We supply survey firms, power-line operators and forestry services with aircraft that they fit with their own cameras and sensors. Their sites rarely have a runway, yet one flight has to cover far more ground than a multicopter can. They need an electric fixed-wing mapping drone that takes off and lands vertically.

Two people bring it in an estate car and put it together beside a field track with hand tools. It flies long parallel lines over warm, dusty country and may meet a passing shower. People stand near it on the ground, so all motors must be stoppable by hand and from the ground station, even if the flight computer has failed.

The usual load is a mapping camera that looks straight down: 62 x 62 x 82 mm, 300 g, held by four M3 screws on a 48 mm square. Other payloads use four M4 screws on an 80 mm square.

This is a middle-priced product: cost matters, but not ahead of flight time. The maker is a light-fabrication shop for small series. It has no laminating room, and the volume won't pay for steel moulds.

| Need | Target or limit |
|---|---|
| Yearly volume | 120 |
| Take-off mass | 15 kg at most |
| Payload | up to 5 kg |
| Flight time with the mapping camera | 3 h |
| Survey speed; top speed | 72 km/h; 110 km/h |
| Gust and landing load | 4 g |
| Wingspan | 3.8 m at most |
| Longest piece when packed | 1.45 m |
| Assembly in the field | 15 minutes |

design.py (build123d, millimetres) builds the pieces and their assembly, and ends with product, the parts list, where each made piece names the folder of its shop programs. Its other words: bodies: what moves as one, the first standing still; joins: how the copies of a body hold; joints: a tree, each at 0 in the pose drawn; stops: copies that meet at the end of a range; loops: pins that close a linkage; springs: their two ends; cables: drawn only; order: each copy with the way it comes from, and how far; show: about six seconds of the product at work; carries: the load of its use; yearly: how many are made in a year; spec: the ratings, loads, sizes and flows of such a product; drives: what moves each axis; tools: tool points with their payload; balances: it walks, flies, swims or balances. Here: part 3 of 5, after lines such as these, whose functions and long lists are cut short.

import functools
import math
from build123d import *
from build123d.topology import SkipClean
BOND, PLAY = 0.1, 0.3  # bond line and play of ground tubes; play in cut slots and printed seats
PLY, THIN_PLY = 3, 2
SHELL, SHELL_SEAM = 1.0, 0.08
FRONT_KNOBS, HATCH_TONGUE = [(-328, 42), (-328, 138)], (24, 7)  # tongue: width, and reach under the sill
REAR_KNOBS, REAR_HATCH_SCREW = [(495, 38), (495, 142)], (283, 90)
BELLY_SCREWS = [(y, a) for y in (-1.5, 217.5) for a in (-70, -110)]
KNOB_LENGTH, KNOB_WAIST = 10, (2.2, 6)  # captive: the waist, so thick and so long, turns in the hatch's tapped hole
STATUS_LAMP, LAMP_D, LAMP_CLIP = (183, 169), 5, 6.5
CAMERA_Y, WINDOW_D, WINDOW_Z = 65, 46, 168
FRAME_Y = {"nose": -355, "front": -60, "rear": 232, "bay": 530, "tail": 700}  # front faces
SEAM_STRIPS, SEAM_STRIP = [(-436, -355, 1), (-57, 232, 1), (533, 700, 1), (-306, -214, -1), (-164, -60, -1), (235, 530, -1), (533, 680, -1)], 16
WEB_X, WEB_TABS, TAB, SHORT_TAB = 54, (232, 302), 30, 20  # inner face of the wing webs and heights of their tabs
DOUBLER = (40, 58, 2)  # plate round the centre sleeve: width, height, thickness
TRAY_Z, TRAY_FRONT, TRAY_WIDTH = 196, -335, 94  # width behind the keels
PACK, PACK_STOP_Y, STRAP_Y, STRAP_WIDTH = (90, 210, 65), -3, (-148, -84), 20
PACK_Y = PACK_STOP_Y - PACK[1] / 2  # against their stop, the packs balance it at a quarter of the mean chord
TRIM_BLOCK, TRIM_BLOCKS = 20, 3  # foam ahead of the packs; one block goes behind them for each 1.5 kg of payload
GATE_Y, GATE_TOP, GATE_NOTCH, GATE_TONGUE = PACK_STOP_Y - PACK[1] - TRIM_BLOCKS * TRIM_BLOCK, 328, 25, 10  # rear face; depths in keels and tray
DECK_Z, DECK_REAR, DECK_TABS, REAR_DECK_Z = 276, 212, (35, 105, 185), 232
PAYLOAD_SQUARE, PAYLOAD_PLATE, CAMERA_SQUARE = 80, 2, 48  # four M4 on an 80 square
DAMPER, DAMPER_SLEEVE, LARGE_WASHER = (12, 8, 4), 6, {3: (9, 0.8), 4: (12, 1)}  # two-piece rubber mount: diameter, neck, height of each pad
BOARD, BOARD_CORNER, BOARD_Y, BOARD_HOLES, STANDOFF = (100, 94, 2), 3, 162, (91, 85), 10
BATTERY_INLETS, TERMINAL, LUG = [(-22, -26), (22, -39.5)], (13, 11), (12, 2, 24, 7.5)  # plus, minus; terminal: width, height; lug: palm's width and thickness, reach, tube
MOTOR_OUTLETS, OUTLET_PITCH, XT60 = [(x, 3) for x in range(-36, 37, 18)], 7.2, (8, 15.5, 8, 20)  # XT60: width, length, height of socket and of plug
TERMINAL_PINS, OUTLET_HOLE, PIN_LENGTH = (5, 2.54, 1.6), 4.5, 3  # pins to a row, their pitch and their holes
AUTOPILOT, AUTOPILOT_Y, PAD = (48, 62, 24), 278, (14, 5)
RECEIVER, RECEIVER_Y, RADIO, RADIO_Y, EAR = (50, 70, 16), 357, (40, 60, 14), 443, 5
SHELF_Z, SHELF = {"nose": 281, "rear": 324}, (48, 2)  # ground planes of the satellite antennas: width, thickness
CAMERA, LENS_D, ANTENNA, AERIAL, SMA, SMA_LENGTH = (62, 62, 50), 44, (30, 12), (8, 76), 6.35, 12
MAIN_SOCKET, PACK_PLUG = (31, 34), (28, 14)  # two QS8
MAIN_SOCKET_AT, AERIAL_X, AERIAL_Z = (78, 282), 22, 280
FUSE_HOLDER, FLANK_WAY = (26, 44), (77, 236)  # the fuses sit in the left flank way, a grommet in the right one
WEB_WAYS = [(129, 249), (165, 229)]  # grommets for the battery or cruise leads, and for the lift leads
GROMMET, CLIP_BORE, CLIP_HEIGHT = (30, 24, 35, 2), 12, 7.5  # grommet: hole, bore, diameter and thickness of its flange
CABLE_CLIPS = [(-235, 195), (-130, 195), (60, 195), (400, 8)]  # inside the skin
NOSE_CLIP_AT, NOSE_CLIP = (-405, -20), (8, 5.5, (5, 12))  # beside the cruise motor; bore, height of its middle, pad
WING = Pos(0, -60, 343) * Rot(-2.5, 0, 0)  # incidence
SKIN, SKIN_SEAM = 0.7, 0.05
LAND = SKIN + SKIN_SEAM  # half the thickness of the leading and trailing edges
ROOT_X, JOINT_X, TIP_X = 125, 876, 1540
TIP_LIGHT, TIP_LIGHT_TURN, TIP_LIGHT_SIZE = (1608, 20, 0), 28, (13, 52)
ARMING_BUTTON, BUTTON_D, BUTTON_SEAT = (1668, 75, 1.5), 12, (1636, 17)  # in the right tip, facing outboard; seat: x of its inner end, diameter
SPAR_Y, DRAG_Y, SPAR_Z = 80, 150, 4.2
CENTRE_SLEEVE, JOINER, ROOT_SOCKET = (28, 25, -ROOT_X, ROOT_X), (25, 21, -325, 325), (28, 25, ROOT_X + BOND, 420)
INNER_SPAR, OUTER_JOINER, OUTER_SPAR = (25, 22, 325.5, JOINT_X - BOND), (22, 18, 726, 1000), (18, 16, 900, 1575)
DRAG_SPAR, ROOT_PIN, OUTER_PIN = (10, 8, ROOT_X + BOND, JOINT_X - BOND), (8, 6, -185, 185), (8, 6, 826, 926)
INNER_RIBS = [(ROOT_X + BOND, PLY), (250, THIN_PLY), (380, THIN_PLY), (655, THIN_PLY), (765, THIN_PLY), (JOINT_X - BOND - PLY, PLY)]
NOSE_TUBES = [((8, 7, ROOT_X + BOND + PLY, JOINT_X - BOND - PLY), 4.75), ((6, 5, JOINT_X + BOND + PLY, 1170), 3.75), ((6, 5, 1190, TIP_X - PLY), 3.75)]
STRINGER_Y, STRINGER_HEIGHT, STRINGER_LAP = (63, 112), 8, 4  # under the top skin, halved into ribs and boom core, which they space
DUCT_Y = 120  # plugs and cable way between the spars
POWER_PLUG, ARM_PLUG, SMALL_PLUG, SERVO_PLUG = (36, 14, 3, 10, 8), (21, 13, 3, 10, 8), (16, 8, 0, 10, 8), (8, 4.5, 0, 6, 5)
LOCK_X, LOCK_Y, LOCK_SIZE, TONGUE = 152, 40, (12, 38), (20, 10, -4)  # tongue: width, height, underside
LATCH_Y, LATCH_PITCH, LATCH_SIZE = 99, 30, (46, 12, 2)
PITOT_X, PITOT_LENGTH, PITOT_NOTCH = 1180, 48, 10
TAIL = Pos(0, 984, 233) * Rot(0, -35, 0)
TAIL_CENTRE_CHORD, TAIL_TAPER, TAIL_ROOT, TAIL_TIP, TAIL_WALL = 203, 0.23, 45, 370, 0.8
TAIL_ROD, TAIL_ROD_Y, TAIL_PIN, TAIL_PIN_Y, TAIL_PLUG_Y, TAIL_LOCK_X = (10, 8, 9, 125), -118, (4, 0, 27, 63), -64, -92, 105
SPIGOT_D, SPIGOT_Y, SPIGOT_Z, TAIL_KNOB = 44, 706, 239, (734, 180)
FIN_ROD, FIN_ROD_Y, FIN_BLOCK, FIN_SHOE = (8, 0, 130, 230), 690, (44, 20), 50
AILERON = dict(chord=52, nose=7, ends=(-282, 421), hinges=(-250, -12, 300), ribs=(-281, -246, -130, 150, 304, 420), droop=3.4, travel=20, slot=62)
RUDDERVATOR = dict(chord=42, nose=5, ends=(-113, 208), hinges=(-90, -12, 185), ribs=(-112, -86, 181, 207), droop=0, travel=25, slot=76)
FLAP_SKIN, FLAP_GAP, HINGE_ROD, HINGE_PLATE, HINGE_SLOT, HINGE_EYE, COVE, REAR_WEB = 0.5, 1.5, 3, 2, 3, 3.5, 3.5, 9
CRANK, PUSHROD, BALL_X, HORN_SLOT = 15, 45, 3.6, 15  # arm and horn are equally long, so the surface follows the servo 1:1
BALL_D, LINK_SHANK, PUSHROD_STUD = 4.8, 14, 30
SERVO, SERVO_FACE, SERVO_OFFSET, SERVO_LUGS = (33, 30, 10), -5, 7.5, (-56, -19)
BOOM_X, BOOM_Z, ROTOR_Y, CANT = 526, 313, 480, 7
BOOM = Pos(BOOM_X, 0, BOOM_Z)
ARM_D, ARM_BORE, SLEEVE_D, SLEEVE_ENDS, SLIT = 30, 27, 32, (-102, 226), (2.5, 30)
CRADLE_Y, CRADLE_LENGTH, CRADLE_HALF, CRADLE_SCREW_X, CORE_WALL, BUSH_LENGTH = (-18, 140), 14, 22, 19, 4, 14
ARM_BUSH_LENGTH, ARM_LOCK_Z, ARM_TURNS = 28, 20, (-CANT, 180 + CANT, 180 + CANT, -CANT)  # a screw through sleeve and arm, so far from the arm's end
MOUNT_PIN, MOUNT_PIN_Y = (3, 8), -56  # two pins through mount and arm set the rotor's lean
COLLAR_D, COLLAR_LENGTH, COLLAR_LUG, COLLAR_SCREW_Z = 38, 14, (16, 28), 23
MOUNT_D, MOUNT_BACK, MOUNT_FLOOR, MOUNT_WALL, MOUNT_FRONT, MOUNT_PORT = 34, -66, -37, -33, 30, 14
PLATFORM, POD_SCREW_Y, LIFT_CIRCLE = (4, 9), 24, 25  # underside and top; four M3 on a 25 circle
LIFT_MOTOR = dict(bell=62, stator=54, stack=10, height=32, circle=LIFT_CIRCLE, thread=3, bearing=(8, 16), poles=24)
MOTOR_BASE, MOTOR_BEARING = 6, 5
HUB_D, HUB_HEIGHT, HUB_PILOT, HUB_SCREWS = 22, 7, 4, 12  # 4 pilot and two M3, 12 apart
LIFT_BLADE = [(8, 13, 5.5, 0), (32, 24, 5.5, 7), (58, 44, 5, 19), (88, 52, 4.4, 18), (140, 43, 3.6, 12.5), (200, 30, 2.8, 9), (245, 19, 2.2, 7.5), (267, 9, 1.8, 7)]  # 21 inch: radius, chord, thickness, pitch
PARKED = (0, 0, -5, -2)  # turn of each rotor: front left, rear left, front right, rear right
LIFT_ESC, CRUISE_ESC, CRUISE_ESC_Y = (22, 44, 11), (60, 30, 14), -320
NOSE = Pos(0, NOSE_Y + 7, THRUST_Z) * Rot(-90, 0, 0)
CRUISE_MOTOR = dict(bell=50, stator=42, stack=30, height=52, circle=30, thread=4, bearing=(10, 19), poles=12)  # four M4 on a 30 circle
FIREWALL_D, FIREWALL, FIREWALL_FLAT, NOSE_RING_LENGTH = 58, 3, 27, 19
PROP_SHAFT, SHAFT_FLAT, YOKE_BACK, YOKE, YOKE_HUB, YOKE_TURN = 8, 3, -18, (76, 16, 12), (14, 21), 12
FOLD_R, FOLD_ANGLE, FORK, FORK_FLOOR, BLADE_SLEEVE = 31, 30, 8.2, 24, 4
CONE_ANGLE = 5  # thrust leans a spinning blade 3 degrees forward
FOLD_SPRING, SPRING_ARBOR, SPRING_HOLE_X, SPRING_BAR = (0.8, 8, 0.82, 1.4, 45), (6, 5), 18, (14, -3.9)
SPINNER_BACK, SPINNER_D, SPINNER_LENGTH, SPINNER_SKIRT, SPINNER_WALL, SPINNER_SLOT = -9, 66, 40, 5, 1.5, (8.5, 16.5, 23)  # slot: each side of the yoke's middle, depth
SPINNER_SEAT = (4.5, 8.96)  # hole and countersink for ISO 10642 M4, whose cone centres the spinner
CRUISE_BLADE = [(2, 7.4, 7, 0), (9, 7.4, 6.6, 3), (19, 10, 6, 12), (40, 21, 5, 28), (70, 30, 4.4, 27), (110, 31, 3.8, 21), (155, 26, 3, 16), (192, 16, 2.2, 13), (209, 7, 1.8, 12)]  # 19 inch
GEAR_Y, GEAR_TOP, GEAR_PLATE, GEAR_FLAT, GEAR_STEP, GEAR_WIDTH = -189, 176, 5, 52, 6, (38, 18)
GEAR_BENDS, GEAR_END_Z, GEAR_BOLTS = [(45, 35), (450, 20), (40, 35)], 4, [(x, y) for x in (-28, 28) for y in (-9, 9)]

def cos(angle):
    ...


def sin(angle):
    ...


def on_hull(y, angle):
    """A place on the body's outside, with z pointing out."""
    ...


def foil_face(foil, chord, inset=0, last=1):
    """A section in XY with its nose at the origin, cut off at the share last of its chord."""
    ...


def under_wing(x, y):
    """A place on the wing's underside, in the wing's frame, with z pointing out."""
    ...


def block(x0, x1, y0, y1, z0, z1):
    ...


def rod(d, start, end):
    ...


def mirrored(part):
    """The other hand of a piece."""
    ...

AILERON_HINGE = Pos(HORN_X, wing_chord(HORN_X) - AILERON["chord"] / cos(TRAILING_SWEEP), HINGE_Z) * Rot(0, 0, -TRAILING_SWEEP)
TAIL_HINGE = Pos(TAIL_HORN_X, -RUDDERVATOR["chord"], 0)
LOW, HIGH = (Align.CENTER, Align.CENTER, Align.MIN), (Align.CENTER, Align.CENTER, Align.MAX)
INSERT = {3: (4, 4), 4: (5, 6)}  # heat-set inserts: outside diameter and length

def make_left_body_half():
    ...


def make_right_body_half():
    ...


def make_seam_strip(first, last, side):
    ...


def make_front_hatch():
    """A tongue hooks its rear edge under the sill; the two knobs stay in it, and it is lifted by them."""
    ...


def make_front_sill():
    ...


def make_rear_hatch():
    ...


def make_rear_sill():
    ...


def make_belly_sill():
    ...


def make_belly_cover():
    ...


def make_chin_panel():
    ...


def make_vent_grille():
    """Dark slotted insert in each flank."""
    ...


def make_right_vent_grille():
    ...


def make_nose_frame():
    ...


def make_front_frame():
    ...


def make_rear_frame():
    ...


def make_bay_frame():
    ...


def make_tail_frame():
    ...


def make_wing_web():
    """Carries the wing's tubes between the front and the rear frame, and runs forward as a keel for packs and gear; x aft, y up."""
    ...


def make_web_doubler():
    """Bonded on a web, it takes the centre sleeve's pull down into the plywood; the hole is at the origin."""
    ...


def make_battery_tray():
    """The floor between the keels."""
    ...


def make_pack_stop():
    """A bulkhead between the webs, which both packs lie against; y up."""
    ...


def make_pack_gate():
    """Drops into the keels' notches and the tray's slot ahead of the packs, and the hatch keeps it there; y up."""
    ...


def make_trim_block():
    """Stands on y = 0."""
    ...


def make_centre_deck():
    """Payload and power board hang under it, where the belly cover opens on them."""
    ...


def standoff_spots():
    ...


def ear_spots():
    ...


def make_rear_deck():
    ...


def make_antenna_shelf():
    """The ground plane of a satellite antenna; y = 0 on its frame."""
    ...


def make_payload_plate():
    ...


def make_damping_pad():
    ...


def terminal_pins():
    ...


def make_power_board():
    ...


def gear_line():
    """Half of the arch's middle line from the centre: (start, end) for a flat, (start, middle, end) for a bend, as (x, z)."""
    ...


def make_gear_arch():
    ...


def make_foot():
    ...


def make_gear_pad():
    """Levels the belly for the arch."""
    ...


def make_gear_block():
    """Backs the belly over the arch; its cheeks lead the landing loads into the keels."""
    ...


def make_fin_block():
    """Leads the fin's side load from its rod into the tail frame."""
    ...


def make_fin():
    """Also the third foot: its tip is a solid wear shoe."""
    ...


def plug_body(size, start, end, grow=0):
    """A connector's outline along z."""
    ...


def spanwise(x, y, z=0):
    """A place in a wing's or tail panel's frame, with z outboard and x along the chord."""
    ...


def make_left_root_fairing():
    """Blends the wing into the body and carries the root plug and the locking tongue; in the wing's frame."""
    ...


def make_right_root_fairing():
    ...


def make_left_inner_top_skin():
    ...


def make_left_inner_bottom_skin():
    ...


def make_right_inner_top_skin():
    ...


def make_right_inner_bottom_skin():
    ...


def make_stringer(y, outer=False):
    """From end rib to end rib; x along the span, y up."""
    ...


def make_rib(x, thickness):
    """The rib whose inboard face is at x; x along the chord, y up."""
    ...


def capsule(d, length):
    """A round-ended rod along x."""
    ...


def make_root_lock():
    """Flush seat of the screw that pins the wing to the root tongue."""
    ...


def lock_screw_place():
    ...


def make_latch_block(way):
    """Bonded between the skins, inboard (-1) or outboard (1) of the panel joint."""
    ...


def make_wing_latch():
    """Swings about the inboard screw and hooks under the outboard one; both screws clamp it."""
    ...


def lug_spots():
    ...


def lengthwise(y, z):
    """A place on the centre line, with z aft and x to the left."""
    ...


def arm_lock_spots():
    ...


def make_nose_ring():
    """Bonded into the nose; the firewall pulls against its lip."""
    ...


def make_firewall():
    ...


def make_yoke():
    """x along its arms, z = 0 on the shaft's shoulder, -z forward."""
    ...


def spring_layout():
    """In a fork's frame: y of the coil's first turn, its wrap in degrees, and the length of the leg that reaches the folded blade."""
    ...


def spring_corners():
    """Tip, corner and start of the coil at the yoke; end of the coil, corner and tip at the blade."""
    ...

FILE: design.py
def make_fold_spring():
    """Holds a stopped blade folded with 26 N mm, against 17 of its weight; it winds tighter as the blade opens."""
    wire, coil, pitch, bend, _ = FOLD_SPRING
    first, wrap, _ = spring_layout()
    with BuildPart() as spring:
        add(Pos(0, first - wire / 2, 0) * Rot(-90, 0, 0) * make_ring(coil + wire, coil - wire, pitch * wrap / 360 + wire))  # the close coils
        for corners in spring_corners():
            with BuildLine() as leg:
                FilletPolyline(*corners, radius=bend)
            with BuildSketch(Plane(corners[0], z_dir=corners[1] - corners[0])):
                Circle(wire / 2 - 0.01)
            sweep(path=leg.line)
    return spring.part


def spinner_profile():
    """(radius, z) from the open end forward: the outside's skirt end, middle and tip, and the same for the inside down to its floor."""
    r, floor = SPINNER_D / 2, YOKE_BACK - YOKE_HUB[1] - SPINNER_BACK
    outside = [(r, -SPINNER_SKIRT), (25, -24), (6, -SPINNER_LENGTH)]
    inside = [(r - SPINNER_WALL, -SPINNER_SKIRT), (27.2, -17.5), (17.5, floor)]
    return outside, inside


def make_spinner():
    outside, inside = spinner_profile()
    with BuildPart() as spinner:
        with BuildSketch(Plane.XZ):
            with BuildLine():
                Polyline(inside[0], (inside[0][0], 0), (outside[0][0], 0), outside[0])
                ThreePointArc(*outside)
                Polyline(outside[2], (0, -SPINNER_LENGTH), (0, inside[2][1]), inside[2])
                ThreePointArc(*inside)
            make_face()
        revolve(axis=Axis.Z)
        with Locations(Pos(0, 0, -SPINNER_LENGTH) * Rot(180, 0, 0)):
            CounterSinkHole(SPINNER_SEAT[0] / 2, SPINNER_SEAT[1] / 2, SPINNER_LENGTH, 90)
        with PolarLocations(0, 2):
            add(block(0, SPINNER_D, -SPINNER_SLOT[0], SPINNER_SLOT[1], -SPINNER_SLOT[2], 0), mode=Mode.SUBTRACT)
    return spinner.part


# ======== Bought units ========

def make_carbon_tube(size, under=BOND):
    """Ground so far under its size; along z from its first end."""
    d, bore, first, last = size
    with BuildPart() as tube:
        Cylinder((d - under) / 2, last - first, align=LOW)
        chamfer(tube.edges().filter_by(GeomType.CIRCLE), 0.3)
        if bore:
            Cylinder(bore / 2, last - first, align=LOW, mode=Mode.SUBTRACT)
    return tube.part


def make_tail_rod():
    with BuildPart() as tube:
        add(make_carbon_tube(TAIL_ROD))
        add(Pos(0, 0, TAIL_LOCK_X - TAIL_ROD[2]) * rod(3.2, (0, -10, 0), (0, 10, 0)), mode=Mode.SUBTRACT)
    return tube.part


def make_arm(size):
    """The mount's pins lie along y; there is a lock hole for each side of the aircraft, turned from them by the rotor's lean."""
    with BuildPart() as tube:
        add(make_carbon_tube(size, under=0.2))
        add(Pos(0, 0, size[3] - size[2] + MOUNT_PIN_Y - MOUNT_FLOOR) * rod(MOUNT_PIN[0] + BOND, (0, -ARM_D, 0), (0, ARM_D, 0)), mode=Mode.SUBTRACT)
        add([Rot(0, 0, -turn) * rod(4.2, (0, 0, ARM_LOCK_Z), (0, -ARM_D, ARM_LOCK_Z)) for turn in ARM_TURNS[:2]], mode=Mode.SUBTRACT)
    return tube.part


def make_hinge_rod(flap):
    with BuildPart() as pin:
        Cylinder(HINGE_ROD / 2 - 0.03, flap["ends"][1] - flap["ends"][0], align=LOW)
        chamfer(pin.edges().filter_by(GeomType.CIRCLE), 0.3)
    return pin.part


def bearing_heights(motor):
    return 0.5, motor["height"] - 7 - MOTOR_BEARING


def motor_screw_spots(motor):
    return [(motor["circle"] / 2 * cos(a), motor["circle"] / 2 * sin(a)) for a in (45, 135, 225, 315)]


def make_motor_base(motor):
    """Four arms and the tube that carries bearings and stator; the mounting face is z = 0."""
    reach, (shaft, outer) = motor["circle"] / 2 + 8, motor["bearing"]
    with BuildPart() as base:
        with BuildSketch():
            Circle(reach)
            with PolarLocations(reach, 4):
                Circle(7, mode=Mode.SUBTRACT)
        extrude(amount=MOTOR_BASE)
        Cylinder(outer / 2 + 2, motor["height"] - 7, align=LOW)
        Hole(shaft / 2 + 2)
        with Locations((0, 0, 0), (0, 0, bearing_heights(motor)[1])):
            Cylinder(outer / 2, MOTOR_BEARING + 0.5, align=LOW, mode=Mode.SUBTRACT)
        with Locations(*motor_screw_spots(motor)):
            Cylinder(motor["thread"] / 2, MOTOR_BASE, align=LOW, mode=Mode.SUBTRACT)
    return base.part


def make_motor_bearing(motor):
    shaft, outer = motor["bearing"]
    with BuildPart() as bearing:
        Cylinder(outer / 2, MOTOR_BEARING, align=LOW)
        Hole(shaft / 2)
        with BuildSketch(Plane.XY, Plane.XY.offset(MOTOR_BEARING)):
            Circle(outer / 2 - 1.2)
            Circle(shaft / 2 + 1.2, mode=Mode.SUBTRACT)
        extrude(amount=0.3, both=True, mode=Mode.SUBTRACT)  # shields
    return bearing.part


def make_motor_stator(motor):
    coils = motor["stack"] + 7
    with BuildPart() as stator:
        with Locations((0, 0, MOTOR_BASE + 1.5 + coils / 2)):
            Cylinder(motor["stator"] / 2, motor["stack"])  # the teeth's tips
            Cylinder(motor["stator"] / 2 - 1.5, coils)
            Cylinder(motor["bearing"][1] / 2 + 2, coils, mode=Mode.SUBTRACT)
            with PolarLocations(motor["stator"] / 2 - 3.5, motor["poles"]):
                Box(9, 1.2, coils, mode=Mode.SUBTRACT)  # between the coils
    return stator.part


def motor_bell(motor):
    """Magnet ring, spoked lid and shaft."""
    top = motor["height"]
    with BuildPart() as bell:
        with BuildSketch(Plane.XY.offset(MOTOR_BASE + 0.5)):
            Circle(motor["bell"] / 2)
        extrude(amount=top - MOTOR_BASE - 2.5)
        fillet(bell.edges().sort_by(Axis.Z)[-1], 3)
        Cylinder(motor["stator"] / 2 + 0.3, top - 4.5, align=LOW, mode=Mode.SUBTRACT)
        with BuildSketch(Plane.XY.offset(top)):
            with PolarLocations(motor["stator"] / 4 + 6, 6):
                RectangleRounded(motor["stator"] / 2 - 15, 11, 2.5)
        extrude(amount=-6, mode=Mode.SUBTRACT)  # air windows
        with Locations((0, 0, top)):
            Cylinder(HUB_D / 2, 6.5, align=HIGH)
            Cylinder(motor["bearing"][0] / 2 - 0.02, top + 1, align=HIGH)
        with Locations((0, 0, 0.45)):
            Cylinder(motor["bearing"][0] / 2 + 0.7, 0.8, align=HIGH)  # circlip
    return bell.part


def make_lift_motor_bell():
    with BuildPart() as bell:
        add(motor_bell(LIFT_MOTOR))
        with Locations((0, 0, LIFT_MOTOR["height"])):
            Cylinder(HUB_PILOT / 2 - 0.02, 5, align=LOW)
            with GridLocations(HUB_SCREWS, 0, 2, 1):
                Hole(1.5, 6)
    return bell.part


def make_cruise_motor_bell():
    """The shaft leaves through the base."""
    end = YOKE_BACK - YOKE_HUB[1] + 0.5
    with BuildPart() as bell:
        add(motor_bell(CRUISE_MOTOR))
        Cylinder(CRUISE_MOTOR["bearing"][0] / 2 - 0.02, -YOKE_BACK, align=HIGH)
        Cylinder(PROP_SHAFT / 2 - 0.02, -end, align=HIGH)
        add(block(-5, 5, SHAFT_FLAT, 5, end, YOKE_BACK - 2), mode=Mode.SUBTRACT)
        add(rod(4, (0, 0, end), (0, 0, end + 9)), mode=Mode.SUBTRACT)
    return bell.part


def blade_section(station, chord, thickness, turn, ahead, camber=0.02):
    """Across x, with its nose so far toward -y before it is turned."""
    return Plane.YZ.offset(station) * Rot(0, 0, turn) * Pos(-ahead, 0) * foil_face(((thickness - 2 * LAND) / chord, camber), chord)


@functools.cache
def make_clockwise_rotor():
    with BuildPart() as blade:
        loft([Pos(0, 0, HUB_HEIGHT / 2) * blade_section(r, chord, thickness, -pitch, min(chord / 2, 7)) for r, chord, thickness, pitch in LIFT_BLADE])
    with BuildPart() as rotor:
        Cylinder(HUB_D / 2, HUB_HEIGHT, align=LOW)
        with PolarLocations(0, 2):
            add(blade.part)
        Hole(HUB_PILOT / 2 + 0.02)
        with GridLocations(HUB_SCREWS, 0, 2, 1):
            Hole(1.6)
    return rotor.part


def make_anticlockwise_rotor():
    return mirrored(make_clockwise_rotor())


def make_cruise_blade():
    """x along the blade from its hinge, z aft; the two flats of its heel stop it folded, and just past open."""
    heel, swing = FOLD_R - FORK_FLOOR - 0.05, 90 - FOLD_ANGLE
    with BuildPart() as blade:
        loft([blade_section(length, chord, thickness, pitch, chord / 2, -0.02) for length, chord, thickness, pitch in CRUISE_BLADE])
        with BuildSketch(Plane.XZ):
            Circle(5.5)
        extrude(amount=FORK / 2 - 0.05, both=True)
        with BuildSketch(Plane.XZ):
            with BuildLine():
                arc = [(-heel * cos(a), heel * sin(a)) for a in (-CONE_ANGLE, swing / 2, swing)]
                ThreePointArc(*arc)
                Polyline(arc[0], (arc[0][0] + 4 * sin(CONE_ANGLE), arc[0][1] - 4 * cos(CONE_ANGLE)), (0, -4), (arc[2][0] + 4 * sin(swing), arc[2][1] + 4 * cos(swing)), arc[2])
            make_face()
        extrude(amount=2.4, both=True)
        add(rod(BLADE_SLEEVE + 0.06, (0, -FORK, 0), (0, FORK, 0)), mode=Mode.SUBTRACT)
    return blade.part


def make_blade_sleeve():
    """The screw clamps it between the fork's cheeks, so the blade stays free."""
    with BuildPart() as sleeve:
        Cylinder(BLADE_SLEEVE / 2, FORK)
        Hole(1.55)
    return sleeve.part


def make_case(size, ears=False):
    """A closed electronic unit that stands on z = 0, with a screw ear at each end if it has them."""
    with BuildPart() as case:
        with BuildSketch():
            RectangleRounded(size[0], size[1], 2.5)
        extrude(amount=size[2])
        chamfer(case.edges().group_by(Axis.Z)[-1], 1)
        if ears:
            with BuildSketch():
                SlotCenterToCenter(size[1] + 2 * EAR, 2 * EAR, rotation=90)
                with GridLocations(0, size[1] + 2 * EAR, 1, 2):
                    Circle(1.7, mode=Mode.SUBTRACT)
            extrude(amount=2)
    return case.part


def make_lift_controller():
    """Its bare aluminium base is z = 0, and it has fins on top."""
    width, length, height = LIFT_ESC
    with BuildPart() as controller:
        add(make_case(LIFT_ESC))
        with Locations((0, 0, height)), GridLocations(0, 4, 1, 10):
            Box(width, 2.5, 3, align=HIGH, mode=Mode.SUBTRACT)
    return controller.part


def make_battery_pack():
    with BuildPart() as pack:
        Box(*PACK, align=LOW)
        fillet(pack.edges(), 4)
    return pack.part


def make_battery_strap():
    """Round the tray and both packs; z = 0 under the tray."""
    height = PLY + 2 * PACK[2]
    with BuildPart() as strap:
        with BuildSketch(Plane.XZ):
            with Locations((0, height / 2)):
                RectangleRounded(PACK[0] + 2.6, height + 2.6, 1.3)
                Rectangle(PACK[0], height, mode=Mode.SUBTRACT)
        extrude(amount=STRAP_WIDTH / 2, both=True)
    return strap.part


def plug_nose(size, under):
    """Trapezoid, so that it enters one way round."""
    width, height, corner = size[:3]
    with BuildSketch() as nose:
        Trapezoid(width - 2 - under, height - 2 - under, 80)
        if corner:
            fillet(nose.vertices(), corner - 1)
    return nose.sketch


def make_socket(size):
    """The fixed half of a connector; its mouth is z = 0."""
    with BuildPart() as socket:
        add(plug_body(size, -size[3], 0))
        extrude(plug_nose(size, 0), amount=-0.65 * size[3], mode=Mode.SUBTRACT)
    return socket.part


def make_plug(size, play=0.2):
    with BuildPart() as plug:
        add(plug_body(size, 0, size[4]))
        extrude(plug_nose(size, play), amount=-0.6 * size[3])
        chamfer(plug.edges().group_by(Axis.Z)[0], 0.06 * size[3])
    return plug.part


def pack_plug_spots():
    return [(0, way * (PACK_PLUG[1] + 3) / 2) for way in (1, -1)]


def make_main_socket():
    """Puts the two packs in series; its flange bears on z = 0."""
    with BuildPart() as socket:
        Box(*MAIN_SOCKET, 16, align=HIGH)
        Box(MAIN_SOCKET[0] + 4, MAIN_SOCKET[1] + 4, 2, align=LOW)
        with Locations(*[(x, y, 2) for x, y in pack_plug_spots()]):
            Box(PACK_PLUG[0] - 2, PACK_PLUG[1] - 2, 10, align=HIGH, mode=Mode.SUBTRACT)
    return socket.part


def make_fuse_holder():
    """Its flange bears on z = 0; the fuse is bolted in under the cover, and the leads leave at the back."""
    with BuildPart() as holder:
        Box(FUSE_HOLDER[0] + 4, FUSE_HOLDER[1] + 4, 14, align=LOW)
        chamfer(holder.edges().group_by(Axis.Z)[-1], 2)
        Box(*FUSE_HOLDER, 16, align=HIGH)
    return holder.part


def make_grommet():
    """Pushed down into a plywood wall whose middle is z = 0."""
    hole, bore, flange, lip = GROMMET
    with BuildPart() as grommet:
        with Locations((0, 0, PLY / 2)):
            Cylinder(flange / 2, lip, align=LOW)
        fillet(grommet.edges().sort_by(Axis.Z)[-1], 1)
        Cylinder(hole / 2, PLY)
        with Locations((0, 0, -PLY / 2)):
            Cone(hole / 2 - 0.5, hole / 2 + 0.8, lip, align=HIGH)  # barb
        Hole(bore / 2)
    return grommet.part


def make_cable_clip(bore=CLIP_BORE, height=CLIP_HEIGHT, pad=(8, 16)):
    """Sticks on z = 0; the cables run along y."""
    with BuildPart() as clip:
        with BuildSketch(Plane.XZ):
            with Locations((0, height)):
                Circle(bore / 2 + 1)
                Circle(bore / 2, mode=Mode.SUBTRACT)
                Rectangle(1, bore, align=(Align.CENTER, Align.MIN), mode=Mode.SUBTRACT)
        extrude(amount=3, both=True)
        Box(*pad, 1.4, align=LOW)
    return clip.part


def make_pack_plug():
    with BuildPart() as plug:
        Box(*PACK_PLUG, 14, align=LOW)
        Box(PACK_PLUG[0] - 1.97, PACK_PLUG[1] - 1.97, 9, align=HIGH)  # grips by 0.03
        chamfer(plug.edges().group_by(Axis.Z)[0] + plug.edges().group_by(Axis.Z)[-1], 0.6)
    return plug.part


def make_camera():
    """Hangs from z = 0 and looks down."""
    with BuildPart() as camera:
        Box(*CAMERA, align=HIGH)
        fillet(camera.edges().filter_by(Axis.Z), 5)
        with Locations((0, 0, -CAMERA[2])):
            Cylinder(LENS_D / 2, 32, align=HIGH)
        with Locations((0, 0, -CAMERA[2] - 32)):
            Cone(LENS_D / 2 - 2, LENS_D / 4, 3, align=LOW, mode=Mode.SUBTRACT)
        with GridLocations(CAMERA_SQUARE, CAMERA_SQUARE, 2, 2):
            Hole(1.5, 6)
    return camera.part


def make_standoff(d, across):
    with BuildPart() as standoff:
        with BuildSketch():
            RegularPolygon(across / 2, 6, major_radius=False, rotation=30)
            Circle(d / 2, mode=Mode.SUBTRACT)
        extrude(amount=STANDOFF)
    return standoff.part


def make_mount_half():
    """Its pad stands on a face of the payload plate at z = 0. The bolt is tightened on a steel sleeve through both halves, so the rubber is only ever pressed."""
    d, neck, pad = DAMPER
    with BuildPart() as mount:
        Cylinder(d / 2, pad, align=LOW)
        Cylinder(neck / 2, PAYLOAD_PLATE / 2, align=HIGH)
        chamfer(mount.edges().group_by(Axis.Z)[0] + mount.edges().group_by(Axis.Z)[-1], 0.4)
        Hole(DAMPER_SLEEVE / 2)
    return mount.part


def make_battery_terminal():
    """Stands on the board, tapped M6."""
    with BuildPart() as terminal:
        Box(TERMINAL[0], TERMINAL[0], TERMINAL[1], align=LOW)
        chamfer(terminal.edges().filter_by(Axis.Z), 0.8)
        with Locations((0, 0, TERMINAL[1])):
            Hole(3, TERMINAL[1] - 1)
        with terminal_pins():
            Cylinder(TERMINAL_PINS[2] / 2 - 0.1, PIN_LENGTH, align=HIGH)
    return terminal.part


def make_ring_lug():
    """Its palm lies on z = 0 and its tube points along x."""
    width, thickness, reach, tube = LUG
    with BuildPart() as lug:
        with BuildSketch():
            Circle(width / 2)
            Rectangle(width / 2, width, align=(Align.MIN, Align.CENTER))
            Circle(3.2, mode=Mode.SUBTRACT)
        extrude(amount=thickness)
        for x, across, height, corner in ((width / 2, width, thickness, 0.4), (reach - 11, tube, tube, tube / 2 - 0.1)):
            with BuildSketch(Plane.YZ.offset(x)):
                RectangleRounded(across, height, corner, align=(Align.CENTER, Align.MIN))
        loft()
        extrude(lug.faces().sort_by(Axis.X)[-1], amount=11)
        add(rod(tube - thickness, (reach - 11, 0, tube / 2), (reach, 0, tube / 2)), mode=Mode.SUBTRACT)
    return lug.part


def make_motor_socket():
    """Stands on the board."""
    with BuildPart() as socket:
        Box(*XT60[:3], align=LOW)
        with Locations((0, 0, 1)):
            Box(XT60[0] - 1.6, XT60[1] - 1.6, XT60[2], align=LOW, mode=Mode.SUBTRACT)
        with GridLocations(0, OUTLET_PITCH, 1, 2):
            Cylinder(OUTLET_HOLE / 2 - 0.1, PIN_LENGTH, align=HIGH)
    return socket.part


def make_motor_plug():
    """With the cap over its solder cups; z = 0 on the socket's mouth."""
    with BuildPart() as plug:
        Box(XT60[0], XT60[1], XT60[3], align=LOW)
        Box(XT60[0] - 1.57, XT60[1] - 1.57, XT60[2] - 1.5, align=HIGH)  # grips by 0.03
        chamfer(plug.edges().group_by(Axis.Z)[0] + plug.edges().group_by(Axis.Z)[-1], 0.5)
    return plug.part


def make_disc(d, height, edge):
    """Window glass, antenna or lamp, standing on z = 0."""
    with BuildPart() as disc:
        Cylinder(d / 2, height, align=LOW)
        fillet(disc.edges().sort_by(Axis.Z)[-1], edge)
    return disc.part


def make_aerial():
    """An elbow whose whip points along y. Its SMA barrel leaves 7 for the plug (IEC 61169-15: 5.6)."""
    with BuildPart() as aerial:
        add(rod(AERIAL[0], (0, 0, 10), (0, AERIAL[1], 10)))
        fillet(aerial.edges().filter_by(GeomType.CIRCLE).sort_by(Axis.Y)[-1], 3)
        Cylinder(5, 16, align=LOW)
        Cylinder(SMA / 2, SMA_LENGTH, align=HIGH)
    return aerial.part


def make_tip_light():
    return capsule(*TIP_LIGHT_SIZE)


def make_pitot_tube():
    with BuildPart() as tube:
        Cylinder(2, PITOT_LENGTH + 20, align=LOW)
        chamfer(tube.edges().sort_by(Axis.Z)[-1], 1)
        Hole(0.6)
    return tube.part


def make_button_body():
    with BuildPart() as body:
        Cylinder(BUTTON_D / 2 + 1, 1.5, align=LOW)
        chamfer(body.edges().sort_by(Axis.Z)[-1], 0.8)
        Cylinder(BUTTON_D / 2, 12, align=HIGH)
        Cylinder(BUTTON_D / 2 - 1, 18, align=HIGH)
        with Locations((0, 0, -18)), GridLocations(5, 0, 2, 1):
            Box(0.5, 2.2, 5, align=HIGH)  # solder tabs
        with Locations((0, 0, -2.6)):
            Cylinder(4.6, 9, align=LOW, mode=Mode.SUBTRACT)
    return body.part


def make_status_lamp():
    with BuildPart() as lamp:
        Cylinder(LAMP_D / 2, 8.6, align=LOW)
        fillet(lamp.edges().sort_by(Axis.Z)[-1], 2.4)
        Cylinder(2.9, 1, align=LOW)
        with GridLocations(2.5, 0, 2, 1):
            Box(0.5, 0.5, 4, align=HIGH)
    return lamp.part


def make_lamp_clip():
    """Snaps into the skin from outside, which is z = 0."""
    with BuildPart() as clip:
        Cone(LAMP_CLIP / 2 + 0.75, LAMP_CLIP / 2 + 0.2, 0.8, align=LOW)
        Cylinder(LAMP_CLIP / 2, SHELL + 0.2, align=HIGH)
        with Locations((0, 0, -SHELL - 0.2)):
            Cone(LAMP_CLIP / 2 - 0.2, LAMP_CLIP / 2 + 0.4, 2.8, align=HIGH)  # barb
        with PolarLocations(0, 2, angular_range=180):
            Box(2 * LAMP_CLIP, 1, SHELL + 3, align=HIGH, mode=Mode.SUBTRACT)  # four fingers
        Hole(LAMP_D / 2 - 0.015)
    return clip.part


def make_servo_case():
    """Lies flat in the wing; its output axis is x."""
    length, width, thickness = SERVO
    with BuildPart() as case:
        with BuildSketch():
            with Locations((SERVO_FACE - length / 2, SERVO_OFFSET)):
                RectangleRounded(length, width, 1.5)
        extrude(amount=thickness / 2, both=True)
        with BuildSketch():
            with Locations((SERVO_FACE - length / 2, SERVO_OFFSET)):
                SlotCenterToCenter(SERVO_LUGS[1] - SERVO_LUGS[0], 6, rotation=90)
            with Locations(*[(x, y + PUSHROD) for x, y in lug_spots()]):
                Circle(1.2, mode=Mode.SUBTRACT)
        extrude(amount=1, both=True)
        add(rod(5.06, (SERVO_FACE - 6, 0, 0), (0, 0, 0)), mode=Mode.SUBTRACT)
    return case.part


def make_servo_output():
    """The splined shaft with its arm and centre screw."""
    with BuildPart() as output:
        with BuildSketch(Plane.YZ):
            Circle(4)
            with Locations((0, -CRANK)):
                Circle(2.6)
            Polygon((-2.6, -CRANK), (2.6, -CRANK), (4, 0), (-4, 0), align=None)
            with Locations((0, -CRANK)):
                Circle(1.05, mode=Mode.SUBTRACT)
        extrude(amount=HINGE_PLATE / 2, both=True)
        add([rod(5, (SERVO_FACE - 5.95, 0, 0), (0, 0, 0)), rod(8, (SERVO_FACE + 0.1, 0, 0), (0, 0, 0)), rod(4.5, (0, 0, 0), (2.4, 0, 0))])
    return output.part


def make_link_ball():
    with BuildPart() as ball:
        Sphere(BALL_D / 2)
        Cylinder(1.7, 2 * BALL_X - HINGE_PLATE)
        Hole(1.03)
    return ball.part


def make_link_cup():
    """Its shank points along y."""
    with BuildPart() as cup:
        Cylinder(3.5, 3)
        add(rod(4, (0, 3, 0), (0, LINK_SHANK, 0)))
        Sphere(BALL_D / 2 + 0.03, mode=Mode.SUBTRACT)
        add(rod(2, (0, 6, 0), (0, LINK_SHANK, 0)), mode=Mode.SUBTRACT)
    return cup.part


# ======== Standard parts ========

def key_socket(across, top, depth):
    with BuildSketch(Plane.XY.offset(top)) as hexagon:
        RegularPolygon(across / 2, 6, major_radius=False)
    return Solid.extrude(hexagon.sketch.face(), (0, 0, -depth))


def make_cap_screw(d, length):
    head, key = {2: (3.8, 1.5), 3: (5.5, 2.5), 4: (7, 3)}[d]
    with BuildPart() as screw:
        Cylinder(head / 2, d, align=LOW)
        Cylinder(d / 2, length, align=HIGH)
        add(key_socket(key, d, d / 2), mode=Mode.SUBTRACT)
    return screw.part


def make_button_screw(d, length):
    with BuildPart() as screw:
        Cylinder(0.95 * d, 0.55 * d, align=LOW)
        fillet(screw.edges().sort_by(Axis.Z)[-1], 0.48 * d)
        Cylinder(d / 2, length, align=HIGH)
        add(key_socket(d / 2 + 0.5, 0.55 * d, d / 3), mode=Mode.SUBTRACT)
    return screw.part

def make_countersunk_screw(d, length):
    with BuildPart() as screw:
        Cone(d / 2, 1.12 * d, 0.62 * d, align=HIGH)
        Cylinder(d / 2, length, align=HIGH)
        add(key_socket(d / 2 + 0.5, 0, d / 3), mode=Mode.SUBTRACT)
    return screw.part


def make_set_screw(d, length):
    with BuildPart() as screw:
        Cylinder(d / 2, length, align=HIGH)
        chamfer(screw.edges().sort_by(Axis.Z)[0], 0.12 * d)
        add(key_socket(d / 2, 0, d / 2), mode=Mode.SUBTRACT)
    return screw.part


def make_tapping_screw(d, length, countersunk=False):
    top = 0 if countersunk else 0.83 * d
    with BuildPart() as screw:
        if countersunk:
            Cone(d / 2, d, d / 2, align=HIGH)
        else:
            Cylinder(0.95 * d, top, align=LOW)
            fillet(screw.edges().sort_by(Axis.Z)[-1], 0.35 * d)
        Cylinder(d / 2, length - 0.8 * d, align=HIGH)
        with Locations((0, 0, -length)):
            Cone(0.1 * d, d / 2, 0.8 * d, align=LOW)
        with Locations((0, 0, top)), PolarLocations(0, 2, 0, 180):
            Box(d, 0.2 * d, 0.3 * d, align=HIGH, mode=Mode.SUBTRACT)  # cross recess
    return screw.part


def make_thumb_screw(d, length, waist=None):
    top = 2 * d + 1.5
    with BuildPart() as screw:
        with Locations((0, 0, top)):
            Cylinder(2 * d, d - 0.5, align=HIGH)
            with PolarLocations(2 * d, 24):
                Box(0.6, 0.6, d, rotation=(0, 0, 45), align=HIGH, mode=Mode.SUBTRACT)  # knurl
        Cylinder(d, top - 1, align=LOW)
        Cylinder((waist[0] if waist else d) / 2, length, align=HIGH)
        if waist:
            add(rod(d, (0, 0, -waist[1]), (0, 0, -length)))
    return screw.part


def make_nut(d, across, height):
    with BuildPart() as nut:
        with BuildSketch():
            RegularPolygon(across / 2, 6, major_radius=False)
            Circle(d / 2, mode=Mode.SUBTRACT)
        extrude(amount=height)
    return nut.part


def make_insert(d):
    with BuildPart() as insert:
        Cylinder(INSERT[d][0] / 2, INSERT[d][1], align=HIGH)
        Hole(d / 2)
    return insert.part


def make_ring(d, bore, height):
    """A washer or a spacer, standing on z = 0."""
    with BuildPart() as ring:
        Cylinder(d / 2, height, align=LOW)
        Hole(bore / 2)
    return ring.part


def make_dowel(d, length):
    with BuildPart() as pin:
        Cylinder(d / 2, length, align=LOW)
        chamfer(pin.edges().filter_by(GeomType.CIRCLE), 0.1 * d)
    return pin.part


def make_pushrod():
    with BuildPart() as stud:
        Cylinder(1, PUSHROD_STUD, align=HIGH)
    return stud.part


# ======== Places; in every list the left side comes first ========

def twin(place, flat="x"):
    """The same place on the right side, for a mirrored piece or one that is symmetric along its axis flat."""
    plane = Plane(place)
    origin, x, z = (Vector(-v.X, v.Y, v.Z) for v in (plane.origin, plane.x_dir, plane.z_dir))
    return Plane(origin, x_dir=-x if flat == "x" else x, z_dir=-z if flat == "z" else z).location


def pair(*places, flat="x"):
    return [*places, *(twin(place, flat) for place in places)]


def crosswise(y, x=0, z=0):
    """A place with z forward and y up."""
    return Pos(x, y, z) * Rot(90, 0, 0)


def tube_places(tube, y, frame=WING, z=SPAR_Z):
    return pair(frame * spanwise(tube[2], y, z))


def ribs(x, thickness):
    rib = make_rib(x, thickness)
    return [place * rib for place in pair(WING * spanwise(x + thickness / 2, 0), flat="z")]


FLIP = Rot(180, 0, 0)
FRAMES = {name: crosswise(y + PLY / 2) for name, y in FRAME_Y.items()}
SHELVES = [Pos(0, FRAME_Y[name] + PLY, z) for name, z in SHELF_Z.items()]
KNOB_PLACES = [on_hull(*at) for at in FRONT_KNOBS + REAR_KNOBS]
LID_SCREW_PLACES = [on_hull(*at) for at in [REAR_HATCH_SCREW, *BELLY_SCREWS]]
INSERT_PLACES = [place * Pos(0, 0, -KNOB_LENGTH) * FLIP for place in KNOB_PLACES] + [place * Pos(0, 0, -SHELL - 2 * BOND) for place in LID_SCREW_PLACES]
BUTTON, SOCKET, FUSE = twin(WING * spanwise(*ARMING_BUTTON)), crosswise(FRAME_Y["front"], *MAIN_SOCKET_AT), crosswise(FRAME_Y["front"], *FLANK_WAY)
GROMMETS = [*pair(*(spanwise(WEB_X + PLY / 2, *at) for at in WEB_WAYS)), FRAMES["front"] * Pos(-FLANK_WAY[0], FLANK_WAY[1], 0)]
*CLIPS, NOSE_CLIP_PLACE = [on_hull(*at) * Pos(0, 0, -SHELL - 0.13) * FLIP for at in (*CABLE_CLIPS, NOSE_CLIP_AT)]
REAR_DECK_TOP, TRAY_TOP = REAR_DECK_Z + PLY, TRAY_Z + PLY
BOARD_PLACE = Pos(0, BOARD_Y, DECK_Z - STANDOFF) * Rot(0, 180, 0)
TERMINALS, OUTLETS = ([BOARD_PLACE * Pos(x, y, BOARD[2]) for x, y in spots] for spots in (BATTERY_INLETS, MOTOR_OUTLETS))
LUGS = [terminal * Pos(0, 0, TERMINAL[1]) * Rot(0, 0, 180) for terminal in TERMINALS]
POST_DROP = STANDOFF + LARGE_WASHER[4][1]
PAYLOAD = Pos(0, CAMERA_Y, DECK_Z - POST_DROP - DAMPER[2] - PAYLOAD_PLATE)
DAMPERS = [PAYLOAD * spot for spot in GridLocations(PAYLOAD_SQUARE, PAYLOAD_SQUARE, 2, 2)]
POSTS = [Pos(0, CAMERA_Y, DECK_Z) * spot * FLIP for spot in GridLocations(PAYLOAD_SQUARE, PAYLOAD_SQUARE, 2, 2)]
STANDOFFS = [Pos(x, y, DECK_Z) * FLIP for x, y in standoff_spots()] + [Pos(x, y, REAR_DECK_TOP) for x, y in ear_spots()]
LATCH = WING * under_wing(JOINT_X, LATCH_Y)
LATCH_SCREWS = pair(*(LATCH * Pos(way * LATCH_PITCH / 2, 0, 0) for way in (-1, 1)))
TAIL_LOCKS = pair(TAIL * Pos(TAIL_LOCK_X, TAIL_ROD_Y, 0))

# Connectors, with z toward the part that is taken off: wing roots; panel joints, tail panels, arms and the tail cone
ROOT_COUPLINGS = pair(WING * spanwise(ROOT_X, DUCT_Y, SPAR_Z))
ARM_COUPLINGS = pair(BOOM * crosswise(CRADLE_Y[0] - BUSH_LENGTH / 2), BOOM * crosswise(CRADLE_Y[1] + BUSH_LENGTH / 2) * Rot(0, 180, 0))
PANEL_COUPLINGS = pair(WING * spanwise(JOINT_X, DUCT_Y, SPAR_Z), TAIL * spanwise(TAIL_ROOT, TAIL_PLUG_Y))
TAIL_COUPLING = lengthwise(SPIGOT_Y, SPIGOT_Z)
FRONT_ARM, REAR_ARM = ((ARM_D, ARM_BORE, abs(y) + BUSH_LENGTH / 2, ROTOR_Y + MOUNT_FLOOR) for y in CRADLE_Y)
ARM_TUBES = [place * Rot(0, 0, turn) for place, turn in zip(ARM_COUPLINGS, ARM_TURNS)]
ARM_LOCKS = pair(*(BOOM * Pos(0, y, 0) * FLIP for y in arm_lock_spots()))
COLLARS = pair(*(BOOM * crosswise(y - math.copysign(COLLAR_LENGTH / 2, y)) * Rot(0, 0, 90 + math.copysign(90, y)) for y in SLEEVE_ENDS), flat="z")  # the rear ones lug down, away from the blades

# Lift drives: front left, rear left, front right, rear right
PODS = pair(*(BOOM * Pos(0, way * ROTOR_Y, 0) * Rot(0, CANT, 0) * Rot(0, 0, 90 - 90 * way) for way in (-1, 1)))
LIFT_MOTORS = [pod * Pos(0, 0, PLATFORM[1]) for pod in PODS]
BELLS = [motor * Rot(0, 0, turn) for motor, turn in zip(LIFT_MOTORS, PARKED)]
ROTORS = [bell * Pos(0, 0, LIFT_MOTOR["height"]) for bell in BELLS]

# Cruise drive
SHAFT = NOSE * Rot(0, 0, YOKE_TURN)
FORKS = [SHAFT * Rot(0, 0, turn) * Pos(FOLD_R, 0, YOKE_BACK - YOKE[2] / 2) for turn in (0, 180)]

# Control surfaces: left aileron, left ruddervator, right aileron, right ruddervator
LEFT_HINGES = [WING * AILERON_HINGE, TAIL * TAIL_HINGE]
HINGES = pair(*LEFT_HINGES)
AILERON_PLACE, RUDDERVATOR_PLACE = (hinge * Rot(-flap["droop"], 0, 0) for hinge, flap in zip(LEFT_HINGES, (AILERON, RUDDERVATOR)))


def at_hinges(*spots, flat="x"):
    """The same spots at all four control surfaces."""
    return pair(*(hinge * spot for hinge in LEFT_HINGES for spot in spots), flat=flat)


def at_links(x):
    return at_hinges(spanwise(x, -PUSHROD, -CRANK), spanwise(x, 0, -CRANK))


if __name__ == "__main__":
    m3x6, m3x8, m4x8, insert3, insert4 = make_button_screw(3, 6), make_button_screw(3, 8), make_button_screw(4, 8), make_insert(3), make_insert(4)
    small_socket, small_plug = make_socket(SMALL_PLUG), make_plug(SMALL_PLUG)

    def copies(piece, places):
        return [place * piece for place in places]

    assembly = Compound(children=[
        Location() * make_left_body_half(),  # Left body half
        Location() * make_right_body_half(),  # Right body half
        FRAMES["nose"] * make_nose_frame(),  # Nose frame
        FRAMES["front"] * make_front_frame(),  # Front frame
        FRAMES["rear"] * make_rear_frame(),  # Rear frame
        FRAMES["bay"] * make_bay_frame(),  # Bay frame
        FRAMES["tail"] * make_tail_frame(),  # Tail frame
        *copies(make_wing_web(), pair(spanwise(WEB_X + PLY / 2, 0), flat="z")),  # Wing web
        *copies(make_web_doubler(), pair(spanwise(WEB_X - DOUBLER[2] / 2, *tuple((WING * Pos(0, SPAR_Y, SPAR_Z)).position)[1:]), flat="z")),  # Web doubler
        Location() * make_seam_strip(*SEAM_STRIPS[0]),  # Seam strip A
        Location() * make_seam_strip(*SEAM_STRIPS[1]),  # Seam strip B
        Location() * make_seam_strip(*SEAM_STRIPS[2]),  # Seam strip C
        Location() * make_seam_strip(*SEAM_STRIPS[3]),  # Seam strip D
        Location() * make_seam_strip(*SEAM_STRIPS[4]),  # Seam strip E
        Location() * make_seam_strip(*SEAM_STRIPS[5]),  # Seam strip F
        Location() * make_seam_strip(*SEAM_STRIPS[6]),  # Seam strip G
        Location() * make_front_sill(),  # Front sill
        Location() * make_rear_sill(),  # Rear sill
        Location() * make_belly_sill(),  # Belly sill
        *copies(insert3, INSERT_PLACES),  # Sill insert
        Location() * make_front_hatch(),  # Front hatch
        Location() * make_rear_hatch(),  # Rear hatch
        Location() * make_belly_cover(),  # Belly cover
        *copies(make_thumb_screw(3, KNOB_LENGTH, KNOB_WAIST), KNOB_PLACES),  # Hatch knob
        *copies(m3x6, LID_SCREW_PLACES),  # Hatch screw
        Pos(0, CAMERA_Y, WINDOW_Z + 2) * make_disc(WINDOW_D + 4, 2, 0.3),  # Camera window
        Location() * make_chin_panel(),  # Chin panel
        Location() * make_vent_grille(),  # Left vent grille
        Location() * make_right_vent_grille(),  # Right vent grille
        BUTTON * make_button_body(),  # Arming switch
        BUTTON * Pos(0, 0, -1) * make_disc(9, 2.8, 0.3),  # Arming button
        on_hull(*STATUS_LAMP) * make_lamp_clip(),  # Lamp clip
        on_hull(*STATUS_LAMP) * Pos(0, 0, -5) * make_status_lamp(),  # Status lamp

        Location() * make_gear_block(),  # Gear block
        *copies(insert4, [Pos(x, GEAR_Y + y, TRAY_Z - 6) for x, y in GEAR_BOLTS]),  # Gear insert
        Location() * make_gear_pad(),  # Gear pad
        Pos(0, GEAR_Y, 0) * make_gear_arch(),  # Gear arch
        *copies(make_cap_screw(4, 20), [Pos(x, GEAR_Y + y, GEAR_TOP - GEAR_PLATE) * FLIP for x, y in GEAR_BOLTS]),  # Gear bolt
        *copies(make_foot(), pair(Pos(gear_line()[-1][1][0], GEAR_Y, 0))),  # Foot
        Location() * make_fin(),  # Fin
        Pos(0, FIN_ROD_Y, FIN_ROD[2]) * make_carbon_tube(FIN_ROD),  # Fin rod
        Location() * make_fin_block(),  # Fin block

        Pos(0, 0, TRAY_Z) * make_battery_tray(),  # Battery tray
        crosswise(PACK_STOP_Y + PLY / 2) * make_pack_stop(),  # Pack stop
        crosswise(GATE_Y - PLY / 2) * make_pack_gate(),  # Pack gate
        *copies(make_trim_block(), [crosswise(GATE_Y + (k + 0.5) * TRIM_BLOCK, z=TRAY_TOP) for k in range(TRIM_BLOCKS)]),  # Trim block
        *copies(make_battery_pack(), [Pos(0, PACK_Y, TRAY_TOP + k * PACK[2]) for k in (0, 1)]),  # Battery pack
        *copies(make_battery_strap(), [Pos(0, y, TRAY_Z) for y in STRAP_Y]),  # Battery strap
        SOCKET * make_main_socket(),  # Main socket
        *copies(make_pack_plug(), [SOCKET * Pos(x, y, 2) for x, y in pack_plug_spots()]),  # Pack plug
        FUSE * make_fuse_holder(),  # Main fuse holder
        *copies(make_grommet(), GROMMETS),  # Grommet
        *copies(make_cable_clip(), CLIPS),  # Cable clip
        NOSE_CLIP_PLACE * make_cable_clip(*NOSE_CLIP),  # Nose cable clip

        Pos(0, 0, DECK_Z) * make_centre_deck(),  # Centre deck
        Pos(0, 0, REAR_DECK_Z) * make_rear_deck(),  # Rear deck
        *copies(make_standoff(3, 5.5), STANDOFFS),  # Standoff
        *copies(m3x8, [place * Pos(0, 0, -PLY) * FLIP for place in STANDOFFS]),  # Standoff screw
        BOARD_PLACE * make_power_board(),  # Power board
        *copies(m3x6, [place * Pos(0, 0, STANDOFF + BOARD[2]) for place in STANDOFFS[:4]]),  # Board screw
        *copies(make_battery_terminal(), TERMINALS),  # Battery terminal
        *copies(make_ring_lug(), LUGS),  # Battery lug
        *copies(make_button_screw(6, 10), [lug * Pos(0, 0, LUG[1]) for lug in LUGS]),  # Lug screw
        *copies(make_motor_socket(), OUTLETS),  # Motor socket
        *copies(make_motor_plug(), [outlet * Pos(0, 0, XT60[2]) for outlet in OUTLETS]),  # Motor plug
        *copies(make_damping_pad(), [Pos(0, AUTOPILOT_Y, REAR_DECK_TOP) * spot for spot in GridLocations(AUTOPILOT[0] - PAD[0], AUTOPILOT[1] - PAD[0], 2, 2)]),  # Damping pad
        Pos(0, AUTOPILOT_Y, REAR_DECK_TOP + PAD[1]) * make_case(AUTOPILOT),  # Autopilot
        Pos(0, RECEIVER_Y, REAR_DECK_TOP + STANDOFF) * make_case(RECEIVER, ears=True),  # RTK receiver
        Pos(0, RADIO_Y, REAR_DECK_TOP + STANDOFF) * make_case(RADIO, ears=True),  # Data radio
        *copies(m3x6, [place * Pos(0, 0, STANDOFF + 2) for place in STANDOFFS[4:]]),  # Unit screw
        *copies(make_antenna_shelf(), SHELVES),  # Antenna shelf
        *copies(make_disc(*ANTENNA, 4), [shelf * Pos(0, SHELF[0] / 2, SHELF[1]) for shelf in SHELVES]),  # Satellite antenna
        *copies(make_aerial(), pair(crosswise(FRAME_Y["bay"] + PLY, AERIAL_X, AERIAL_Z) * FLIP)),  # Radio aerial
        *copies(make_nut(SMA, 8, 2), pair(crosswise(FRAME_Y["bay"], AERIAL_X, AERIAL_Z))),  # Aerial nut
        *copies(make_standoff(4, 7), POSTS),  # Payload post
        *copies(make_mount_half(), [place for mount in DAMPERS for place in (mount * Pos(0, 0, PAYLOAD_PLATE), mount * FLIP)]),  # Payload mount
        *copies(make_ring(DAMPER_SLEEVE, 4.3, PAYLOAD_PLATE + 2 * DAMPER[2]), [mount * Pos(0, 0, -DAMPER[2]) for mount in DAMPERS]),  # Mount sleeve
        *copies(make_ring(LARGE_WASHER[4][0], 4.3, LARGE_WASHER[4][1]), [place for post, mount in zip(POSTS, DAMPERS) for place in (post * Pos(0, 0, STANDOFF), mount * FLIP * Pos(0, 0, DAMPER[2]))]),  # Mount washer
        *copies(m4x8, [post * Pos(0, 0, -PLY) * FLIP for post in POSTS]),  # Mount screw
        PAYLOAD * make_payload_plate(),  # Payload plate
        *copies(make_button_screw(4, 16), [mount * FLIP * Pos(0, 0, DAMPER[2] + LARGE_WASHER[4][1]) for mount in DAMPERS]),  # Plate screw
        PAYLOAD * make_camera(),  # Mapping camera
        *copies(m3x6, [PAYLOAD * spot * Pos(0, 0, PAYLOAD_PLATE) for spot in GridLocations(CAMERA_SQUARE, CAMERA_SQUARE, 2, 2)]),  # Camera screw

        NOSE * make_nose_ring(),  # Nose ring
        NOSE * Pos(0, 0, -FIREWALL) * make_firewall(),  # Firewall
        NOSE * make_motor_base(CRUISE_MOTOR),  # Cruise motor base
        *copies(make_motor_bearing(CRUISE_MOTOR), [NOSE * Pos(0, 0, z) for z in bearing_heights(CRUISE_MOTOR)]),  # Cruise motor bearing
        NOSE * make_motor_stator(CRUISE_MOTOR),  # Cruise motor stator
        SHAFT * make_cruise_motor_bell(),  # Cruise motor bell
        *copies(m4x8, [NOSE * Pos(x, y, -FIREWALL) * FLIP for x, y in motor_screw_spots(CRUISE_MOTOR)]),  # Firewall screw
        Pos(0, CRUISE_ESC_Y, TRAY_TOP) * make_case(CRUISE_ESC),  # Cruise speed controller
        SHAFT * Pos(0, 0, YOKE_BACK) * make_yoke(),  # Yoke
        SHAFT * lengthwise(SHAFT_FLAT + 5, YOKE_BACK - YOKE[2] / 2) * make_set_screw(4, 5),  # Yoke set screw
        *copies(make_cruise_blade(), [fork * Rot(0, FOLD_ANGLE - 90, 0) for fork in FORKS]),  # Cruise blade
        *copies(make_blade_sleeve(), [fork * lengthwise(0, 0) for fork in FORKS]),  # Blade sleeve
        *copies(make_fold_spring(), FORKS),  # Fold spring
        *copies(make_ring(SPRING_ARBOR[0], 3.2, SPRING_ARBOR[1]), [fork * lengthwise(YOKE[1] / 2, 0) for fork in FORKS]),  # Spring arbor
        *copies(make_ring(LARGE_WASHER[3][0], 3.2, LARGE_WASHER[3][1]), [fork * lengthwise(YOKE[1] / 2 + SPRING_ARBOR[1], 0) for fork in FORKS]),  # Spring washer
        *copies(make_button_screw(3, 22), [fork * lengthwise(YOKE[1] / 2 + SPRING_ARBOR[1] + LARGE_WASHER[3][1], 0) for fork in FORKS]),  # Blade screw
        SHAFT * Pos(0, 0, SPINNER_BACK) * make_spinner(),  # Spinner
        SHAFT * Pos(0, 0, SPINNER_BACK - SPINNER_LENGTH) * FLIP * make_countersunk_screw(4, 16),  # Spinner screw

        tube_places(CENTRE_SLEEVE, SPAR_Y)[0] * make_carbon_tube(CENTRE_SLEEVE),  # Centre sleeve
        tube_places(JOINER, SPAR_Y)[0] * make_carbon_tube(JOINER),  # Wing joiner
        tube_places(ROOT_PIN, DRAG_Y)[0] * make_carbon_tube(ROOT_PIN),  # Root pin
        WING * make_left_root_fairing(),  # Left root fairing
        WING * make_right_root_fairing(),  # Right root fairing
        *copies(insert4, pair(WING * Pos(LOCK_X, LOCK_Y, TONGUE[2]) * FLIP)),  # Root insert
        *copies(make_socket(POWER_PLUG), ROOT_COUPLINGS),  # Root socket
        *copies(make_plug(POWER_PLUG), ROOT_COUPLINGS),  # Root plug
        *copies(make_carbon_tube(ROOT_SOCKET), tube_places(ROOT_SOCKET, SPAR_Y)),  # Root tube
        *copies(make_carbon_tube(INNER_SPAR), tube_places(INNER_SPAR, SPAR_Y)),  # Inner spar
        *copies(make_carbon_tube(DRAG_SPAR), tube_places(DRAG_SPAR, DRAG_Y)),  # Drag spar
        *ribs(*INNER_RIBS[0]),  # Rib A
        *ribs(*INNER_RIBS[1]),  # Rib B
        *ribs(*INNER_RIBS[2]),  # Rib C
        *ribs(*INNER_RIBS[3]),  # Rib D
        *ribs(*INNER_RIBS[4]),  # Rib E
        *ribs(*INNER_RIBS[5]),  # Rib F
        *copies(make_carbon_tube(NOSE_TUBES[0][0]), tube_places(*NOSE_TUBES[0], z=0)),  # Inner nose tube
        *copies(make_stringer(STRINGER_Y[0]), pair(WING * crosswise(STRINGER_Y[0]), flat="z")),  # Front stringer
        *copies(make_stringer(STRINGER_Y[1]), pair(WING * crosswise(STRINGER_Y[1]), flat="z")),  # Rear stringer
        WING * make_left_inner_top_skin(),  # Left inner top skin
        WING * make_left_inner_bottom_skin(),  # Left inner bottom skin
        WING * make_right_inner_top_skin(),  # Right inner top skin
        WING * make_right_inner_bottom_skin(),  # Right inner bottom skin
        *copies(make_root_lock(), pair(WING * Pos(LOCK_X, 0, 0))),  # Root lock
        *copies(make_countersunk_screw(4, 16), pair(WING * Pos(LOCK_X, 0, 0) * lock_screw_place())),  # Root screw
        *copies(make_latch_block(-1), pair(WING * Pos(JOINT_X - LATCH_PITCH / 2, 0, 0))),  # Inner latch block
        *copies(make_latch_block(1), pair(WING * Pos(JOINT_X + LATCH_PITCH / 2, 0, 0))),  # Outer latch block
        *copies(insert3, [place * Pos(0, 0, -SKIN - 2 * BOND) for place in LATCH_SCREWS]),  # Latch insert
        *copies(make_wing_latch(), pair(LATCH * Pos(0, 0, LATCH_SIZE[2] / 2 + 0.08), flat="z")),  # Wing latch
        *copies(m3x8, [place * Pos(0, 0, LATCH_SIZE[2] + 0.08) for place in LATCH_SCREWS]),  # Latch screw
        *copies(small_socket, PANEL_COUPLINGS),  # Panel socket
        *copies(small_plug, PANEL_COUPLINGS),  # Panel plug

        *copies(make_carbon_tube(OUTER_JOINER), tube_places(OUTER_JOINER, SPAR_Y)),  # Outer joiner
        *copies(make_carbon_tube(OUTER_SPAR), tube_places(OUTER_SPAR, SPAR_Y)),  # Outer spar
